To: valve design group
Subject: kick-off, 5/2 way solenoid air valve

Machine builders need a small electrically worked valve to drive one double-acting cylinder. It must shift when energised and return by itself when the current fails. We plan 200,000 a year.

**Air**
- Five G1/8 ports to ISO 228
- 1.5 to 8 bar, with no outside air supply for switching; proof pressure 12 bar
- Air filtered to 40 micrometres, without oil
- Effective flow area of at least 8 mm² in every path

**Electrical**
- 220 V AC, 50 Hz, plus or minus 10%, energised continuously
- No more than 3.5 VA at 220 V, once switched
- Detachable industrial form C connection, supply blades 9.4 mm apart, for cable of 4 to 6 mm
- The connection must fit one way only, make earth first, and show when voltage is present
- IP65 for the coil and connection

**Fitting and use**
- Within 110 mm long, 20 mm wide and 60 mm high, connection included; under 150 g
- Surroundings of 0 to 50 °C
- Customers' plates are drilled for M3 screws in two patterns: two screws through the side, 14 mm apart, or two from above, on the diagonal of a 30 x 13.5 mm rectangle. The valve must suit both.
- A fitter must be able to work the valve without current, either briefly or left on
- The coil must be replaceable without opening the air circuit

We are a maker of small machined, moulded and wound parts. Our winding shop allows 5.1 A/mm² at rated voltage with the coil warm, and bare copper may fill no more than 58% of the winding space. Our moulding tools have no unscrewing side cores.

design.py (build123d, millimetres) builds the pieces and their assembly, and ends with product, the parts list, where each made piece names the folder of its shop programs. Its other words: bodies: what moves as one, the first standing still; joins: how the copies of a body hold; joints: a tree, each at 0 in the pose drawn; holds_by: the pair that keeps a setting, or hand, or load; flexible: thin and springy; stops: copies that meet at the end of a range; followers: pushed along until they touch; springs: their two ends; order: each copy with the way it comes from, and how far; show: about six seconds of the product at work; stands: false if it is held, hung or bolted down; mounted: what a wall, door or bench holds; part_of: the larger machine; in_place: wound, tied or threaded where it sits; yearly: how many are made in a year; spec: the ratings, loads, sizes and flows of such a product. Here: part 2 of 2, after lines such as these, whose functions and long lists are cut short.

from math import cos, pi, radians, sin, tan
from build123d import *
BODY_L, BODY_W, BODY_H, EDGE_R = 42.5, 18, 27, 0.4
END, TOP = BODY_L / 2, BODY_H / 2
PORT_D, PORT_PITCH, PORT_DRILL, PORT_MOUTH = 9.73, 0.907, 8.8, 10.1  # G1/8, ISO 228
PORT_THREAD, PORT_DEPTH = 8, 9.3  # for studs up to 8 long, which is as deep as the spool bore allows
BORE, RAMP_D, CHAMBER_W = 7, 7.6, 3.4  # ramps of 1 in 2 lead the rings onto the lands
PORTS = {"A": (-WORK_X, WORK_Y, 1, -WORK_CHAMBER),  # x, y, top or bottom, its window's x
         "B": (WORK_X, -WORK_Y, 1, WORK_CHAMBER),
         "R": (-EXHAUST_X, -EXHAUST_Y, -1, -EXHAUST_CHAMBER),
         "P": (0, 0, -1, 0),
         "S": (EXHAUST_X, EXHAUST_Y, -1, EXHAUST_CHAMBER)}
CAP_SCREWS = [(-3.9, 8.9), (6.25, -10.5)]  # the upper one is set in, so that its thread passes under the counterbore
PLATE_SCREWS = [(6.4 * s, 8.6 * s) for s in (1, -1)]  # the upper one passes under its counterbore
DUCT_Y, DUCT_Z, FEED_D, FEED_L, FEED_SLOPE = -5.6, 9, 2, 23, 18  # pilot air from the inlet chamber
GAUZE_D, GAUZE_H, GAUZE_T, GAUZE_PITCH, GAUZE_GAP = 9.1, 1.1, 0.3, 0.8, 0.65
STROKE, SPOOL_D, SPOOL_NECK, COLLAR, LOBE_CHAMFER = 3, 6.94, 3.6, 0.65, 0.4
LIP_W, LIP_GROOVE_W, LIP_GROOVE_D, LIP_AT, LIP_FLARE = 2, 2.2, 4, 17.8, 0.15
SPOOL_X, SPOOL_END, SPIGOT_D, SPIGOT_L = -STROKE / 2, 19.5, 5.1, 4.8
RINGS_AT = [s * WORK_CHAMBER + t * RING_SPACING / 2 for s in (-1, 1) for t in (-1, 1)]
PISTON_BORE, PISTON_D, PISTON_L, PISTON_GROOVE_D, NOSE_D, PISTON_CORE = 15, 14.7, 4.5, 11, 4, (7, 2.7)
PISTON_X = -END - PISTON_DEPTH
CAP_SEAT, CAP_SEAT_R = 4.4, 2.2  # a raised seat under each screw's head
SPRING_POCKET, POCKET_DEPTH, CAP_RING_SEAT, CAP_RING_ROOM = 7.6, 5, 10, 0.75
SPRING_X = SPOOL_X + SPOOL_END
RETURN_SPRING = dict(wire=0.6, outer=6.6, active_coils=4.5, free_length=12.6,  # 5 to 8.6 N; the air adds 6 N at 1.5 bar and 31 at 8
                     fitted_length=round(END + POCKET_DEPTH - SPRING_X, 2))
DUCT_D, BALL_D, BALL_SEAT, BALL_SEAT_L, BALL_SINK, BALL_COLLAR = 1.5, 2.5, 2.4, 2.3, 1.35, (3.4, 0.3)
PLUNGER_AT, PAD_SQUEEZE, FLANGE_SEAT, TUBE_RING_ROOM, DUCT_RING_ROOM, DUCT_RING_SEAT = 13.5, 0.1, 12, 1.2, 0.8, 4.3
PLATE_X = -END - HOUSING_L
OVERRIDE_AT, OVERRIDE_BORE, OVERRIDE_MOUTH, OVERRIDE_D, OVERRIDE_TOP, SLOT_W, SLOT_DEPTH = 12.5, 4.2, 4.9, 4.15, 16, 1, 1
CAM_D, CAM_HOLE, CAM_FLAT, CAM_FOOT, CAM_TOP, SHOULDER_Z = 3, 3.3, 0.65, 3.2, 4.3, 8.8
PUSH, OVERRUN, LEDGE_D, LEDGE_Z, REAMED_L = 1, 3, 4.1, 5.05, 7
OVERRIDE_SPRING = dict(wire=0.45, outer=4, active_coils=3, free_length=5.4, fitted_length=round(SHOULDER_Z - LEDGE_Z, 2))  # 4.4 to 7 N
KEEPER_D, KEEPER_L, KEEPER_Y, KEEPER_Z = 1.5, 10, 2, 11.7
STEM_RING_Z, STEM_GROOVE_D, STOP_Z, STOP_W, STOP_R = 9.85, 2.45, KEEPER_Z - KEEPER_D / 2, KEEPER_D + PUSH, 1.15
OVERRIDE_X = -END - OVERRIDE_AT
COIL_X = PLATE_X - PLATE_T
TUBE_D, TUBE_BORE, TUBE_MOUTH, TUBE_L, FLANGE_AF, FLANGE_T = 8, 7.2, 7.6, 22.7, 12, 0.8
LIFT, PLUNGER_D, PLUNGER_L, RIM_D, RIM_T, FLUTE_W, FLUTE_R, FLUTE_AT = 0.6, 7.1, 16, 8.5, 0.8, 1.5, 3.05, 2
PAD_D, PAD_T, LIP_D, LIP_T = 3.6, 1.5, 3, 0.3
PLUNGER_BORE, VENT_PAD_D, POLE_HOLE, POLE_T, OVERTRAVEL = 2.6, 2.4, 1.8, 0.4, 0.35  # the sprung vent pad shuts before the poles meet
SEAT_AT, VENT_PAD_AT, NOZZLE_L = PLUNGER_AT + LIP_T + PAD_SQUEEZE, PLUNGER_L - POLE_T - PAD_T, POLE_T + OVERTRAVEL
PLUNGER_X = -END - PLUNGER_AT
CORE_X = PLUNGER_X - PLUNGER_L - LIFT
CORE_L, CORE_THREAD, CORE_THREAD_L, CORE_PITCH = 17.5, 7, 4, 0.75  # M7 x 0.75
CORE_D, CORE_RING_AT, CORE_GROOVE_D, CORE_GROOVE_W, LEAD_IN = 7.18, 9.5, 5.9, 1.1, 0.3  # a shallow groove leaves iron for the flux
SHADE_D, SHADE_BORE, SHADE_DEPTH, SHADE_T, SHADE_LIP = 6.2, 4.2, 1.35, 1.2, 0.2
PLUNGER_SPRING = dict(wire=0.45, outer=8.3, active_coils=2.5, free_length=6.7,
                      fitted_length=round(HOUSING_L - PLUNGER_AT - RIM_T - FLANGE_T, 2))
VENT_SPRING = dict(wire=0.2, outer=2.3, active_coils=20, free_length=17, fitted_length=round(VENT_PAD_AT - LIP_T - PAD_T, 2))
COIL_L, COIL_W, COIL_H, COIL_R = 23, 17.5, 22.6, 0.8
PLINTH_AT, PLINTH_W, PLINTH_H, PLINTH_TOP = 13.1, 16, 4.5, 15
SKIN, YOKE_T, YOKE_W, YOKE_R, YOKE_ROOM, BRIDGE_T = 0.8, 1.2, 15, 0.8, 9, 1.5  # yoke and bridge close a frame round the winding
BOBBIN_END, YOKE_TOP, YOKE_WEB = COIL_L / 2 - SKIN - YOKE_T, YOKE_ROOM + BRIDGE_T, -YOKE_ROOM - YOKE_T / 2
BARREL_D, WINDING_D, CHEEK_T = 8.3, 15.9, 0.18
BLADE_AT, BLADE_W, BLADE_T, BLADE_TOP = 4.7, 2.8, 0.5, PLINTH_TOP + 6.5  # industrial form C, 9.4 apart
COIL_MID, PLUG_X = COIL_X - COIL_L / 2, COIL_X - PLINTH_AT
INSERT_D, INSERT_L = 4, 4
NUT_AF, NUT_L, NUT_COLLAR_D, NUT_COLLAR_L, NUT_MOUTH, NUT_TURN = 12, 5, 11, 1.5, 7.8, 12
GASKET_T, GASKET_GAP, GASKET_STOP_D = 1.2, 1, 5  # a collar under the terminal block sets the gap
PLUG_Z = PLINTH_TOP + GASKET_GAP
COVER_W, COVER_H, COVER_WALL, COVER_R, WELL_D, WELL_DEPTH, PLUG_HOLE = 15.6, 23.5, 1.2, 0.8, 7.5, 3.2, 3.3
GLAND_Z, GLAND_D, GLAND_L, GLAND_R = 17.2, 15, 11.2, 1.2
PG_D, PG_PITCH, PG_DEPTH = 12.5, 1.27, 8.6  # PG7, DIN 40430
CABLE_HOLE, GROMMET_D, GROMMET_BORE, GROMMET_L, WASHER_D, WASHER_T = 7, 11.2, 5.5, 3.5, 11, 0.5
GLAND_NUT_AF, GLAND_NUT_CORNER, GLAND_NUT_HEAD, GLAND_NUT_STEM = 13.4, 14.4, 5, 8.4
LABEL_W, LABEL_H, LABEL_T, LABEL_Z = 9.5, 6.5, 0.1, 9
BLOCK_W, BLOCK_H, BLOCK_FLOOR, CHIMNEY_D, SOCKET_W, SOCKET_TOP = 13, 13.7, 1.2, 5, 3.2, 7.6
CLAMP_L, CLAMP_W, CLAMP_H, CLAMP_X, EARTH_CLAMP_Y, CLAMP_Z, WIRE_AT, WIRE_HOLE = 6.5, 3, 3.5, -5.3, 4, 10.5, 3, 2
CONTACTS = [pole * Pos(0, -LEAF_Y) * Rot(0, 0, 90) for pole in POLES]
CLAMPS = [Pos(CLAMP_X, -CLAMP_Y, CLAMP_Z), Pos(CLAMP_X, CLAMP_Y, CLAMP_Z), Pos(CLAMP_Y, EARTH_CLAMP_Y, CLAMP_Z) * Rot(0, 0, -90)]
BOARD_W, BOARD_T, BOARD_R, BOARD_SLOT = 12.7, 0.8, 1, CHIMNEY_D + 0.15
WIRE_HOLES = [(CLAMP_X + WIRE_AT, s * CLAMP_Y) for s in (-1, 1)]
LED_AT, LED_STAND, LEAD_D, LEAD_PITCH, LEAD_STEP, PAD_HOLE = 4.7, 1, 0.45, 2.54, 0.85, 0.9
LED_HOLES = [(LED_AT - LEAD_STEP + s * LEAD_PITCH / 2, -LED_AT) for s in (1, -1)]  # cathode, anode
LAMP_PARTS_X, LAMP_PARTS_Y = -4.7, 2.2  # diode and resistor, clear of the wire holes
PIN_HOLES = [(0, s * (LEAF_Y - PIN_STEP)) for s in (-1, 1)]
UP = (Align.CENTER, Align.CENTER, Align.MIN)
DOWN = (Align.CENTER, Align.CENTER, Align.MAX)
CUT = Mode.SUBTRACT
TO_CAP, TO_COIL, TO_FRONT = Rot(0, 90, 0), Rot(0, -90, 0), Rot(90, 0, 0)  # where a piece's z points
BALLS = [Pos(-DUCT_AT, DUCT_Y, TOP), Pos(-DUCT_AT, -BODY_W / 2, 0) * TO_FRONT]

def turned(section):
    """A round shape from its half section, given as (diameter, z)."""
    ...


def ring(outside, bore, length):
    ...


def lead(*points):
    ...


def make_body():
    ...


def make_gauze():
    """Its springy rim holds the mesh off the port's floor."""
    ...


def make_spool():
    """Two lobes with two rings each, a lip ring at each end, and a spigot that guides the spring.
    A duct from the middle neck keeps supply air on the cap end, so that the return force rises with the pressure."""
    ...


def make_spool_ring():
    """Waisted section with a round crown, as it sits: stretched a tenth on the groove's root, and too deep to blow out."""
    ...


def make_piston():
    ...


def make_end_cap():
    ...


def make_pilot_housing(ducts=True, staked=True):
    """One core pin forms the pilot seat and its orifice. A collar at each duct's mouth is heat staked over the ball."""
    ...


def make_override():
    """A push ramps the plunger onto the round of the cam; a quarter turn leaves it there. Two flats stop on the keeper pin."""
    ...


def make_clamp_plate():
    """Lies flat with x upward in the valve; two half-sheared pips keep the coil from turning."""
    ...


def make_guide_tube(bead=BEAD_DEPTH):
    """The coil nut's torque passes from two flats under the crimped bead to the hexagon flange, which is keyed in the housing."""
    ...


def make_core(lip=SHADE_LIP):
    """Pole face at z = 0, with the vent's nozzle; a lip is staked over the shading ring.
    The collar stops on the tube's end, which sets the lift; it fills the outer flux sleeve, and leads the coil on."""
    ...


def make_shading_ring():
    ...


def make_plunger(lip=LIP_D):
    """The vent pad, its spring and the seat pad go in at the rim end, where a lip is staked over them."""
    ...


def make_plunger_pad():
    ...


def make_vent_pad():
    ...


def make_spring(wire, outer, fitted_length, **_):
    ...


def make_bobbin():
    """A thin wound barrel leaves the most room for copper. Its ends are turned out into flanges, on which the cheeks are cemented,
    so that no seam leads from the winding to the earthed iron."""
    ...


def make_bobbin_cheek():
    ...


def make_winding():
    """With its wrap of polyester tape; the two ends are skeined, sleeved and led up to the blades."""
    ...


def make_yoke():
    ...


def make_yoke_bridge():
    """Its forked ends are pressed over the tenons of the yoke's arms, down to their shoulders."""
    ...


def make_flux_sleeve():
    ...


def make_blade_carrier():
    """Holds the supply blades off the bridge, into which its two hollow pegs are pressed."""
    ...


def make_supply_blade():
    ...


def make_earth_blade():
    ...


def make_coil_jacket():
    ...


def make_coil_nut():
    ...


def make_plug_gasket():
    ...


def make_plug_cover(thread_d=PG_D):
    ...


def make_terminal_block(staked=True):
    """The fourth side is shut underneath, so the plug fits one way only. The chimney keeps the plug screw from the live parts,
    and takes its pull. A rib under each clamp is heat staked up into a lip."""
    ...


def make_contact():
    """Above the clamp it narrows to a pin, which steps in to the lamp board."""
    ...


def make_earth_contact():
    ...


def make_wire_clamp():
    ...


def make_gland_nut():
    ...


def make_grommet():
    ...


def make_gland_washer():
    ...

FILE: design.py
def make_label():
    with BuildPart() as p:
        with BuildSketch():
            Ellipse(LABEL_H / 2, LABEL_W / 2)
        extrude(amount=LABEL_T)
    return p.part


def make_led():
    """Flangeless, on cranked leads: it stands in the corner, out of the line core's way. The board's top is at z = 0."""
    with BuildPart() as p:
        with Locations((LED_AT, -LED_AT, LED_STAND)):
            Cylinder(1.6, 1, align=UP)
            Cylinder(1.5, 4.6, align=UP)
        fillet(p.edges().sort_by(Axis.Z)[-1], 1.4)
        for x, y in LED_HOLES:
            add(lead((x, y, -2 * BOARD_T), (x, y, 0.15), (x + LEAD_STEP, y, LED_STAND - 0.3), (x + LEAD_STEP, y, LED_STAND + 0.5)))
    return p.part


def make_diode():
    """SOD-123, in series with the LED; the board's top is at z = 0."""
    with BuildPart() as p:
        Box(1.6, 2.7, 1.1, align=UP)
        Box(0.6, 3.7, 0.15, align=UP)
    return p.part


def make_resistor():
    with BuildPart() as p:
        Box(1.6, 3.2, 0.55, align=UP)
    return p.part


def make_lamp_board():
    """Carries diode and resistor behind the chimney; it is open toward the cable and the earth terminal."""
    with BuildPart() as p:
        with BuildSketch():
            RectangleRounded(BOARD_W, BOARD_W, BOARD_R)
            SlotCenterPoint((BOARD_W, 0), (0, 0), BOARD_SLOT, mode=CUT)
        extrude(amount=BOARD_T)
        with Locations(WIRE_HOLES):
            Hole(WIRE_HOLE / 2)
        with Locations(PIN_HOLES + LED_HOLES):
            Hole(PAD_HOLE / 2)
    return p.part


def make_o_ring(bore, cord=1):
    with BuildPart() as p:
        Torus((bore + cord) / 2, cord / 2)
    return p.part


def make_lip_ring(bore, outside):
    """Y section, lips toward +z."""
    z, flare = LIP_W / 2, 2 * LIP_FLARE
    return turned([(bore, -z), (outside - flare, -z), (outside - flare, 0), (outside + flare, z), (outside - 0.6, z),
                   ((bore + outside) / 2, 0), (bore + 0.6, z), (bore - flare, z), (bore, 0)])


def make_ball():
    with BuildPart() as p:
        Sphere(BALL_D / 2)
    return p.part


def make_screw(d, length, head, socket=0, slot=0):
    """A screw from its head's half section, with a hexagon socket, a slot, or else a cross recess."""
    top = head[-1][1]
    with BuildPart() as drive:
        with BuildSketch():
            if socket:
                RegularPolygon(socket / 2, 6, major_radius=False)
            else:
                for angle in (0,) if slot else (0, 90):
                    Rectangle(2 * d, slot or d / 4, rotation=angle)
        extrude(amount=-0.4 * d if slot else -0.55 * d)
        if not socket and not slot:
            Cone(0.3 * d, 0.58 * d, 0.55 * d, align=DOWN, mode=Mode.INTERSECT)
    with BuildPart() as p:
        add(turned([(0, -length), (0.77 * d, -length), (d, 0.12 * d - length), *head, (0, top)]))
        add(Pos(0, 0, top) * drive.part, mode=CUT)
    return p.part


def at(x, y=0, z=0):
    """A place counted from the valve's axis."""
    return Pos(x, y, TOP + z)


PLUG = at(PLUG_X, 0, PLUG_Z)
GLAND = PLUG * Pos(COVER_W / 2, 0, GLAND_Z) * TO_CAP

if __name__ == "__main__":
    spool_ring, end_seal = make_spool_ring(), make_lip_ring(LIP_GROOVE_D, BORE)
    ball, sleeve, blade = make_ball(), make_flux_sleeve(), make_supply_blade()
    contact, clamp, cheek = make_contact(), make_wire_clamp(), make_bobbin_cheek()
    plate_screw = make_screw(2.5, 25, [(2.5, -1.5), (4.7, -0.4), (4.7, 0)])
    cap_screw = make_screw(2.5, 8, [(2.5, 0), (4.5, 0), (4.5, 2.25), (4.1, 2.5)], 2)
    plug_screw = make_screw(3, 25, [(3, 0), (5.6, 0), (5.6, 1.1), (4.8, 1.9), (3.2, 2.4)])
    wire_screw = make_screw(2, 4, [(2, 0)], slot=0.4)
    assembly = Compound(children=[
        at(0) * make_body(),  # Body-1
        at(0, 0, PORT_DEPTH - GAUZE_H - TOP) * make_gauze(),  # Filter screen-1
        at(SPOOL_X) * TO_CAP * make_spool(),  # Spool-1
        *[at(SPOOL_X + x) * TO_CAP * spool_ring for x in RINGS_AT],  # Spool ring
        *[at(SPOOL_X + x) * TO_CAP * end_seal for x in (-LIP_AT, LIP_AT)],  # Spool lip seal
        at(SPRING_X) * TO_CAP * make_spring(**RETURN_SPRING),  # Return spring-1
        at(END) * make_end_cap(),  # End cap-1
        at(END + CAP_RING_ROOM / 2) * TO_CAP * make_o_ring(8),  # Cap ring-1
        *[at(END + CAP_SEAT, y, z) * TO_CAP * cap_screw for y, z in CAP_SCREWS],  # Cap screw
        at(PISTON_X) * TO_CAP * make_piston(),  # Piston-1
        at(PISTON_X + PISTON_L / 2) * TO_COIL * make_lip_ring(PISTON_GROOVE_D, PISTON_BORE),  # Piston lip seal-1
        at(-END) * make_pilot_housing(),  # Pilot housing-1
        at(-END - DUCT_RING_ROOM / 2, DUCT_Y, DUCT_Z) * TO_CAP * make_o_ring(2.2),  # Duct ring-1
        *[at(-END) * mouth * Pos(0, 0, -BALL_SINK) * ball for mouth in BALLS],  # Duct ball
        at(OVERRIDE_X) * make_override(),  # Override-1
        at(OVERRIDE_X, 0, STEM_RING_Z) * make_o_ring(2.4),  # Override ring-1
        at(OVERRIDE_X, 0, LEDGE_Z) * make_spring(**OVERRIDE_SPRING),  # Override spring-1
        at(PLATE_X, KEEPER_Y, KEEPER_Z) * TO_CAP * ring(KEEPER_D, 0, KEEPER_L),  # Keeper pin-1
        at(PLUNGER_X) * TO_COIL * make_plunger(),  # Plunger-1
        at(PLUNGER_X - LIP_T) * TO_COIL * make_plunger_pad(),  # Plunger pad-1
        at(PLUNGER_X - LIP_T - PAD_T) * TO_COIL * make_spring(**VENT_SPRING),  # Vent spring-1
        at(PLUNGER_X - VENT_PAD_AT) * TO_COIL * make_vent_pad(),  # Vent pad-1
        at(PLUNGER_X - RIM_T) * TO_COIL * make_spring(**PLUNGER_SPRING),  # Plunger spring-1
        at(PLATE_X + FLANGE_T + TUBE_RING_ROOM / 2) * TO_CAP * make_o_ring(9, 1.5),  # Tube ring-1
        at(PLATE_X) * TO_COIL * make_guide_tube(),  # Guide tube-1
        at(CORE_X) * TO_COIL * make_core(),  # Core-1
        at(CORE_X - CORE_RING_AT) * TO_COIL * make_o_ring(5.8, 0.8),  # Core ring-1
        at(CORE_X - SHADE_DEPTH) * TO_CAP * make_shading_ring(),  # Shading ring-1
        at(PLATE_X) * TO_COIL * make_clamp_plate(),  # Clamp plate-1
        *[at(COIL_X, y, z) * TO_COIL * plate_screw for y, z in PLATE_SCREWS],  # Plate screw
        at(COIL_MID) * TO_CAP * make_bobbin(),  # Bobbin-1
        *[at(COIL_MID + x) * TO_CAP * cheek for x in (-BOBBIN_END, BOBBIN_END - CHEEK_T)],  # Bobbin cheek
        at(COIL_MID) * make_winding(),  # Winding-1
        at(COIL_MID) * make_yoke(),  # Yoke-1
        at(COIL_MID, 0, YOKE_ROOM) * make_yoke_bridge(),  # Yoke bridge-1
        at(COIL_MID) * make_blade_carrier(),  # Blade carrier-1
        *[at(x) * way * sleeve for x, way in ((COIL_X, TO_COIL), (COIL_X - COIL_L, TO_CAP))],  # Flux sleeve
        *[at(PLUG_X, s * BLADE_AT) * blade for s in (-1, 1)],  # Supply blade
        at(PLUG_X + BLADE_AT) * make_earth_blade(),  # Earth blade-1
        at(PLUG_X, 0, PLINTH_TOP) * ring(INSERT_D, 3, -INSERT_L),  # Insert-1
        at(COIL_MID) * make_coil_jacket(),  # Coil jacket-1
        at(COIL_X - COIL_L) * TO_COIL * Rot(0, 0, NUT_TURN) * make_coil_nut(),  # Coil nut-1
        PLUG * Pos(0, 0, -(GASKET_GAP + GASKET_T) / 2) * make_plug_gasket(),  # Plug gasket-1
        PLUG * make_terminal_block(),  # Terminal block-1
        *[PLUG * place * contact for place in CONTACTS[:2]],  # Contact
        PLUG * CONTACTS[2] * make_earth_contact(),  # Earth contact-1
        *[PLUG * place * clamp for place in CLAMPS],  # Wire clamp
        *[PLUG * place * Pos(-0.6, 0, 0) * TO_COIL * wire_screw for place in CLAMPS],  # Terminal screw
        PLUG * Pos(0, 0, BLOCK_H) * make_lamp_board(),  # Lamp board-1
        PLUG * Pos(0, 0, BLOCK_H + BOARD_T) * make_led(),  # LED-1
        PLUG * Pos(LAMP_PARTS_X, -LAMP_PARTS_Y, BLOCK_H + BOARD_T) * make_diode(),  # Diode-1
        PLUG * Pos(LAMP_PARTS_X, LAMP_PARTS_Y, BLOCK_H + BOARD_T) * make_resistor(),  # Resistor-1
        PLUG * make_plug_cover(),  # Plug cover-1
        PLUG * Pos(-COVER_W / 2, 0, LABEL_Z) * TO_COIL * make_label(),  # Label-1
        PLUG * Pos(0, 0, COVER_H - WELL_DEPTH) * ring(7, 3.2, WASHER_T),  # Sealing washer-1
        PLUG * Pos(0, 0, COVER_H - WELL_DEPTH + WASHER_T) * plug_screw,  # Plug screw-1
        GLAND * make_grommet(),  # Grommet-1
        GLAND * Pos(0, 0, GROMMET_L) * make_gland_washer(),  # Gland washer-1
        GLAND * Pos(0, 0, GROMMET_L + WASHER_T) * make_gland_nut(),  # Gland nut-1
    ])


def made(folder, material, finish, **more):
    return {"folder": folder, "material": material, "finish": finish, **more}


def thread(male, d, pitch, start, end):
    return {"male": male, "d": d, "pitch": pitch, "from": start, "to": end}


def put(copies, way, travel):
    return {"put": copies.split(", "), "from": way, "travel": travel}


def air(inlet, outlet, open_at):
    mouths = [[PORTS[n][0], PORTS[n][1], TOP + PORTS[n][2] * (TOP - 2)] for n in (inlet, outlet)]
    return {"of": "air", "bar": 8, "in": mouths[0], "out": mouths[1], "open": {"piston": open_at}, "shut": {"piston": STROKE - open_at}, "bore": 3.9}


CAP_SIDE, COIL_SIDE, FRONT, BACK, ABOVE, BELOW = [1, 0, 0], [-1, 0, 0], [0, -1, 0], [0, 1, 0], [0, 0, 1], [0, 0, -1]
TERMINALS = [(1, "Contact-1", FRONT, COIL_SIDE), (2, "Contact-2", BACK, COIL_SIDE), (3, "Earth contact-1", CAP_SIDE, BACK)]
OVERRIDE_RANGE = {"slide": [-PUSH, 0], "turn": [-OVERRUN, 90 + OVERRUN]}
product = {
    "name": "5/2 solenoid air valve, G1/8",
    "yearly": 200000,
    "pieces": {
        "Body": made("body", "aluminium 6061-T6", "aluminium", threads=[
            thread(False, PORT_D, PORT_PITCH, [x, y, s * TOP], [x, y, s * (TOP - PORT_THREAD)]) for x, y, s, _ in PORTS.values()]),
        "Spool": made("spool", "aluminium 6061-T6", "aluminium"),
        "Return spring": made("return_spring", "stainless steel 304", "stainless steel"),
        "End cap": made("end_cap", "zinc", "black paint"),
        "Piston": made("piston", "acetal (POM)", "white plastic"),
        "Pilot housing": made("pilot_housing", "PA6-GF30", "black plastic", set=True),
        "Override": made("override", "brass C360", "nickel"),
        "Override spring": made("override_spring", "stainless steel 304", "stainless steel"),
        "Plunger": made("plunger", "stainless steel 430", "stainless steel", set=True),
        "Plunger pad": made("plunger_pad", "rubber NBR", "black rubber"),
        "Vent pad": made("vent_pad", "rubber NBR", "black rubber"),
        "Vent spring": made("vent_spring", "stainless steel 304", "stainless steel"),
        "Plunger spring": made("plunger_spring", "stainless steel 304", "stainless steel"),
        "Guide tube": made("guide_tube", "stainless steel 430", "stainless steel", set=True),  # ferritic, so that its wall is no air gap
        "Core": made("core", "stainless steel 430", "stainless steel", set=True,
                     threads=[thread(True, CORE_THREAD, CORE_PITCH, [0, 0, CORE_L], [0, 0, CORE_L - CORE_THREAD_L])]),
        "Shading ring": made("shading_ring", "copper", "copper"),
        "Clamp plate": made("clamp_plate", "steel DC01", "nickel"),
        "Bobbin": made("bobbin", "insulation winding", "#c8821e plastic"),
        "Bobbin cheek": made("bobbin_cheek", "aramid paper", "white plastic"),
        "Winding": made("winding", "copper winding", "copper"),
        "Yoke": made("yoke", "steel DC01", "blackened steel"),
        "Yoke bridge": made("yoke_bridge", "steel DC01", "nickel"),
        "Blade carrier": made("blade_carrier", "PA6-GF30 V0", "white plastic"),
        "Flux sleeve": made("flux_sleeve", "free-cutting steel 11SMnPb30", "nickel"),
        "Supply blade": made("supply_blade", "brass C260", "tin"),
        "Earth blade": made("earth_blade", "brass C260", "tin"),
        "Coil jacket": made("coil_jacket", "PBT-GF30 V0", "black plastic"),
        "Coil nut": made("coil_nut", "free-cutting steel 11SMnPb30", "nickel",
                         threads=[thread(False, CORE_THREAD, CORE_PITCH, [0, 0, 0], [0, 0, NUT_L])]),
        "Plug gasket": made("plug_gasket", "rubber NBR", "black rubber"),
        "Terminal block": made("terminal_block", "PA6-GF30 V0", "black plastic", set=True),
        "Contact": made("contact", "phosphor bronze", "tin", flexible=True),
        "Earth contact": made("earth_contact", "phosphor bronze", "tin", flexible=True),
        "Wire clamp": made("wire_clamp", "brass C260", "tin"),
        "Lamp board": made("lamp_board", "FR4", "black plastic"),
        "Plug cover": made("plug_cover", "PC V0", "clear", threads=[
            thread(False, PG_D, PG_PITCH, [COVER_W / 2 + GLAND_L, 0, GLAND_Z], [COVER_W / 2 + GLAND_L - PG_DEPTH, 0, GLAND_Z])]),
        "Label": made("label", "PET", "#f2df3a plastic"),
        "Grommet": made("grommet", "rubber NBR", "black rubber"),
        "Gland washer": made("gland_washer", "steel DC01", "zinc steel"),
        "Gland nut": made("gland_nut", "PA6", "black plastic", threads=[thread(True, PG_D, PG_PITCH, [0, 0, 0], [0, 0, GLAND_NUT_STEM])]),
        "Filter screen": {"bought": "stainless wire mesh filter cup for G1/8", "material": "stainless steel 304", "finish": "stainless steel", "grams": 0.08, "flexible": True},
        "Spool ring": {"bought": "pneumatic spool seal, waisted profile 3.3x7x1 NBR 80 Shore A, greased", "material": "rubber NBR", "finish": "black rubber", "grams": 0.03},
        "Cap ring": {"bought": "ORING 8x1", "material": "rubber NBR"},
        "Duct ring": {"bought": "ORING 2.2x1", "material": "rubber NBR"},
        "Override ring": {"bought": "ORING 2.4x1", "material": "rubber NBR"},
        "Tube ring": {"bought": "ORING 9x1.5", "material": "rubber NBR"},
        "Core ring": {"bought": "ORING 5.8x0.8", "material": "rubber NBR"},
        "Spool lip seal": {"bought": "pneumatic Y lip seal 4x7x2 NBR, greased", "material": "rubber NBR", "finish": "black rubber", "grams": 0.05},
        "Piston lip seal": {"bought": "pneumatic Y lip seal 11x15x2 NBR, greased", "material": "rubber NBR", "finish": "black rubber", "grams": 0.15},
        "Duct ball": {"bought": "BALL 2.5"},
        "Keeper pin": {"bought": "ISO2338 1.5x10"},
        "Cap screw": {"bought": "ISO4762 M2.5x8", "finish": "nickel"},
        "Plate screw": {"bought": "countersunk cross-recess screw ISO 7046 M2.5x25", "material": "steel", "finish": "nickel", "grams": 0.8,
                        "threads": [thread(True, 2.5, 0.45, [0, 0, -2], [0, 0, -25])]},
        "Plug screw": {"bought": "ISO7045 M3x25", "finish": "nickel"},
        "Sealing washer": {"bought": "NYLON M3"},
        "Terminal screw": {"bought": "slotted set screw ISO 4766 M2x4", "material": "steel", "finish": "nickel", "grams": 0.07,
                           "threads": [thread(True, 2, 0.4, [0, 0, 0], [0, 0, -4])]},
        "Insert": {"bought": "INSERT M3x4"},
        "LED": {"bought": "red LED lamp, 3 mm flangeless, 2 V 2 mA, leads formed", "material": "epoxy", "finish": "#e0202c plastic", "grams": 0.1},
        "Diode": {"bought": "rectifier diode, SOD-123, 1000 V 1 A", "material": "epoxy", "finish": "black plastic", "grams": 0.01},
        "Resistor": {"bought": "high-voltage chip resistor 1206, 220 kohm 0.25 W 500 V", "material": "epoxy", "finish": "black plastic", "grams": 0.01},
    },
    "bodies": {
        "frame": ["Body-1"],
        "spool": ["Spool-1", *[f"Spool ring-{n}" for n in (1, 2, 3, 4)], "Spool lip seal-1", "Spool lip seal-2"],
        "piston": ["Piston-1", "Piston lip seal-1"],
        "plunger": ["Plunger-1", "Plunger pad-1"],
        "vent pad": ["Vent pad-1"],
        "override": ["Override-1", "Override ring-1"],
    },
    "joins": [  # the four M2.5 screws also take thread locker
        ["Filter screen-1", "Body-1", "press"], ["Plunger-1", "Plunger pad-1", "stake"],
        ["Guide tube-1", "Core-1", "crimp"], ["Core-1", "Shading ring-1", "stake"],
        ["Winding-1", "Bobbin-1", "linked"], ["Blade carrier-1", "Yoke bridge-1", "press"], ["Label-1", "Plug cover-1", "glue"],
        ["Yoke bridge-1", "Yoke-1", "press"], ["Earth blade-1", "Yoke bridge-1", "solder"], ["Earth blade-1", "Insert-1", "solder"],
        *[join for n in (1, 2) for join in (
            [f"Duct ball-{n}", "Pilot housing-1", "press"], ["Pilot housing-1", f"Duct ball-{n}", "stake"], [f"Flux sleeve-{n}", "Yoke-1", "press"],
            [f"Supply blade-{n}", "Blade carrier-1", "press"], [f"Supply blade-{n}", "Winding-1", "solder"], [f"Bobbin cheek-{n}", "Bobbin-1", "glue"])],
        *[["Coil jacket-1", inside, "overmould"] for inside in (
            "Yoke-1", "Yoke bridge-1", "Blade carrier-1", "Bobbin cheek-1", "Bobbin cheek-2", "Winding-1", "Insert-1",
            "Earth blade-1", "Supply blade-1", "Supply blade-2", "Flux sleeve-1", "Flux sleeve-2")],
        *[[contact, f"Wire clamp-{n}", "weld"] for n, contact, _, _ in TERMINALS],  # two laser spots through the strip
        *[["Terminal block-1", f"Wire clamp-{n}", "stake"] for n in (1, 2, 3)],
        *[[copy, "Lamp board-1", "solder"] for copy in ("LED-1", "Diode-1", "Resistor-1", "Contact-1", "Contact-2")],
        ["Terminal block-1", "Plug cover-1", "snap"],
    ],
    "joints": [
        {"name": "piston", "type": "slide", "on": "frame", "moves": "piston", "at": [PISTON_X, 0, TOP], "axis": CAP_SIDE, "range": [0, STROKE], "holds_by": "load"},
        {"name": "spool", "type": "slide", "on": "frame", "moves": "spool", "at": [SPOOL_X, 0, TOP], "axis": CAP_SIDE, "range": [0, STROKE]},
        {"name": "plunger", "type": "slide", "on": "frame", "moves": "plunger", "at": [PLUNGER_X, 0, TOP], "axis": COIL_SIDE, "range": [0, LIFT]},
        {"name": "vent pad", "type": "slide", "on": "plunger", "moves": "vent pad", "at": [PLUNGER_X - VENT_PAD_AT, 0, TOP], "axis": CAP_SIDE, "range": [0, OVERTRAVEL]},
        {"name": "override", "type": "turn-slide", "on": "frame", "moves": "override", "at": [OVERRIDE_X, 0, TOP + STEM_RING_Z], "axis": ABOVE,
         "range": OVERRIDE_RANGE, "holds_by": ["Override ring-1", "Pilot housing-1"]},  # the ring holds the turn; the push springs back
    ],
    "stops": [
        {"joint": "piston", "at": 0, "between": ["Piston-1", "Pilot housing-1"]},
        {"joint": "piston", "at": STROKE, "between": ["Piston-1", "Body-1"]},
        {"joint": "plunger", "at": 0, "between": ["Plunger pad-1", "Pilot housing-1"]},
        {"joint": "plunger", "at": LIFT, "between": ["Plunger-1", "Core-1"]},
        {"joint": "vent pad", "at": 0, "between": ["Vent pad-1", "Plunger-1"]},
        *[{"joint": f"override.{way}", "at": end, "between": ["Override-1", "Keeper pin-1"]} for way, ends in OVERRIDE_RANGE.items() for end in ends],
    ],
    "followers": [{"joint": "spool", "between": ["Spool-1", "Piston-1"], "toward": -1},
                  {"joint": "plunger", "between": ["Plunger-1", "Override-1"], "toward": -1},
                  {"joint": "vent pad", "between": ["Vent pad-1", "Core-1"], "toward": -1}],
    "springs": [
        {"copy": "Return spring-1", "from": ["frame", [END + POCKET_DEPTH, 0, TOP]], "to": ["spool", [SPRING_X, 0, TOP]]},
        {"copy": "Plunger spring-1", "from": ["frame", [PLATE_X + FLANGE_T, 0, TOP]], "to": ["plunger", [PLUNGER_X - RIM_T, 0, TOP]]},
        {"copy": "Vent spring-1", "from": ["plunger", [PLUNGER_X - LIP_T - PAD_T, 0, TOP]], "to": ["vent pad", [PLUNGER_X - VENT_PAD_AT, 0, TOP]]},
        {"copy": "Override spring-1", "from": ["frame", [OVERRIDE_X, 0, TOP + LEDGE_Z]], "to": ["override", [OVERRIDE_X, 0, TOP + SHOULDER_Z]]},
    ],
    "order": [
        {"put": ["Body-1"]}, put("Filter screen-1", BELOW, 12),
        {"group": "spool", "steps": [{"put": ["Spool-1"]}, put("Spool ring-2", COIL_SIDE, 20), put("Spool ring-1", COIL_SIDE, 20),
                                     put("Spool ring-3", CAP_SIDE, 25), put("Spool ring-4", CAP_SIDE, 25),
                                     put("Spool lip seal-1", COIL_SIDE, 6), put("Spool lip seal-2", CAP_SIDE, 12)]},
        put("@spool", CAP_SIDE, 48), put("Return spring-1", CAP_SIDE, 12), put("Cap ring-1", CAP_SIDE, 12),
        put("End cap-1", CAP_SIDE, 12), put("Cap screw-1, Cap screw-2", CAP_SIDE, 12),
        {"group": "piston", "steps": [{"put": ["Piston-1"]}, put("Piston lip seal-1", COIL_SIDE, 6)]},
        {"group": "pilot", "steps": [
            {"put": ["Override-1"]}, put("Override ring-1", BELOW, 8), put("Override spring-1", BELOW, 8), put("Pilot housing-1", BELOW, 16),
            put("Keeper pin-1", COIL_SIDE, 14), put("Duct ball-1", ABOVE, 6), put("Duct ball-2", FRONT, 6), put("@piston", CAP_SIDE, 12), put("Duct ring-1", CAP_SIDE, 5)]},
        put("@pilot", COIL_SIDE, 12), put("Tube ring-1", COIL_SIDE, 6),
        {"group": "plunger", "steps": [{"put": ["Plunger-1"]}, put("Vent pad-1", CAP_SIDE, 18), put("Vent spring-1", CAP_SIDE, 18),
                                       put("Plunger pad-1", CAP_SIDE, 5), put("Plunger spring-1", COIL_SIDE, 20)]},
        {"group": "tube", "steps": [{"put": ["Core-1"]}, put("Shading ring-1", CAP_SIDE, 5), put("Core ring-1", CAP_SIDE, 8), put("Guide tube-1", CAP_SIDE, 14)]},
        put("@plunger", COIL_SIDE, 10), put("@tube", COIL_SIDE, 18), put("Clamp plate-1", COIL_SIDE, 34), put("Plate screw-1, Plate screw-2", COIL_SIDE, 55),
        {"group": "bridge", "steps": [{"put": ["Yoke bridge-1"]}, put("Earth blade-1", ABOVE, 5), put("Insert-1", ABOVE, 14)]},
        {"group": "coil", "steps": [
            {"put": ["Bobbin-1"]}, put("Bobbin cheek-1", COIL_SIDE, 5), put("Bobbin cheek-2", CAP_SIDE, 5), {"put": ["Winding-1"], "in_place": "wound"},
            put("Yoke-1", BELOW, 22), put("Flux sleeve-1", CAP_SIDE, 8), put("Flux sleeve-2", COIL_SIDE, 8),
            put("@bridge", ABOVE, 10), put("Blade carrier-1", ABOVE, 16), put("Supply blade-1, Supply blade-2", ABOVE, 12),
            put("Coil jacket-1", COIL_SIDE, 26)]},  # moulded in place
        put("@coil", COIL_SIDE, 32), put("Coil nut-1", COIL_SIDE, 10), put("Plug gasket-1", ABOVE, 12),
        *[{"group": f"terminal {n}", "steps": [{"put": [f"Wire clamp-{n}"]}, put(contact, side, 5), put(f"Terminal screw-{n}", end, 8)]}
          for n, contact, side, end in TERMINALS],
        {"group": "lamp", "steps": [{"put": ["Lamp board-1"]}, put("Diode-1", ABOVE, 5), put("Resistor-1", ABOVE, 5), put("LED-1", ABOVE, 5)]},
        {"group": "plug", "steps": [
            {"put": ["Terminal block-1"]}, *[put(f"@terminal {n}", side, 8) for n, _, side, _ in TERMINALS],
            put("@lamp", ABOVE, 10), put("Plug cover-1", ABOVE, 26),
            put("Grommet-1", CAP_SIDE, 15), put("Gland washer-1", CAP_SIDE, 15), put("Gland nut-1", CAP_SIDE, 15), put("Label-1", COIL_SIDE, 5)]},
        put("@plug", ABOVE, 12), put("Sealing washer-1", ABOVE, 8), put("Plug screw-1", ABOVE, 32),
    ],

    "show": [{"move": {"override.turn": 90}, "seconds": 0.8}, {"move": {"piston": STROKE}, "seconds": 0.6},
             {"move": {"override.turn": 0}, "seconds": 0.8}, {"move": {"piston": 0}, "seconds": 0.6},
             {"move": {"override.slide": -PUSH, "piston": STROKE}, "seconds": 0.5}, {"move": {"override.slide": 0, "piston": 0}, "seconds": 0.5},
             {"light": True, "seconds": 0.6}, {"move": {"plunger": LIFT, "piston": STROKE}, "seconds": 0.8},
             {"light": False, "seconds": 0.4}, {"move": {"plunger": 0, "piston": 0}, "seconds": 0.6}],
    "stands": False, "mounted": ["Body-1"], "part_of": "pneumatic circuit of a machine",
    "spec": {
        "size": [98, BODY_W, 54.5], "grams": 128, "volts": 220, "watts": 3, "ip": 65,  # 3 VA, of which 1.4 W is heat; IP65 is for coil and plug
        "mates": [["Body-1", "G1/8 port", [x, y, TOP + s * TOP], [0, 0, s]] for x, y, s, _ in PORTS.values()],
        "flows": [air("P", "A", 0), air("B", "S", 0), air("P", "B", STROKE), air("A", "R", STROKE)],
        "work": [{"drive": "piston", "by": "fluid", "out": "spool", "travel": STROKE,
                  "rated": round(0.15 * pi / 4 * (PISTON_BORE ** 2 - BORE ** 2), 1)},  # newtons at 1.5 bar, less the air on the spool's cap end
                 *[{"drive": f"override.{way}", "by": "finger", "out": "plunger", "travel": OVERRIDE_AT + CAM_D / 2 - PLUNGER_AT}
                   for way in OVERRIDE_RANGE]],  # the turn is made with a coin or screwdriver
        "loads": [{"in": copy, "bar": 8} for copy in ("Body-1", "Pilot housing-1", "Guide tube-1")],
    },
}
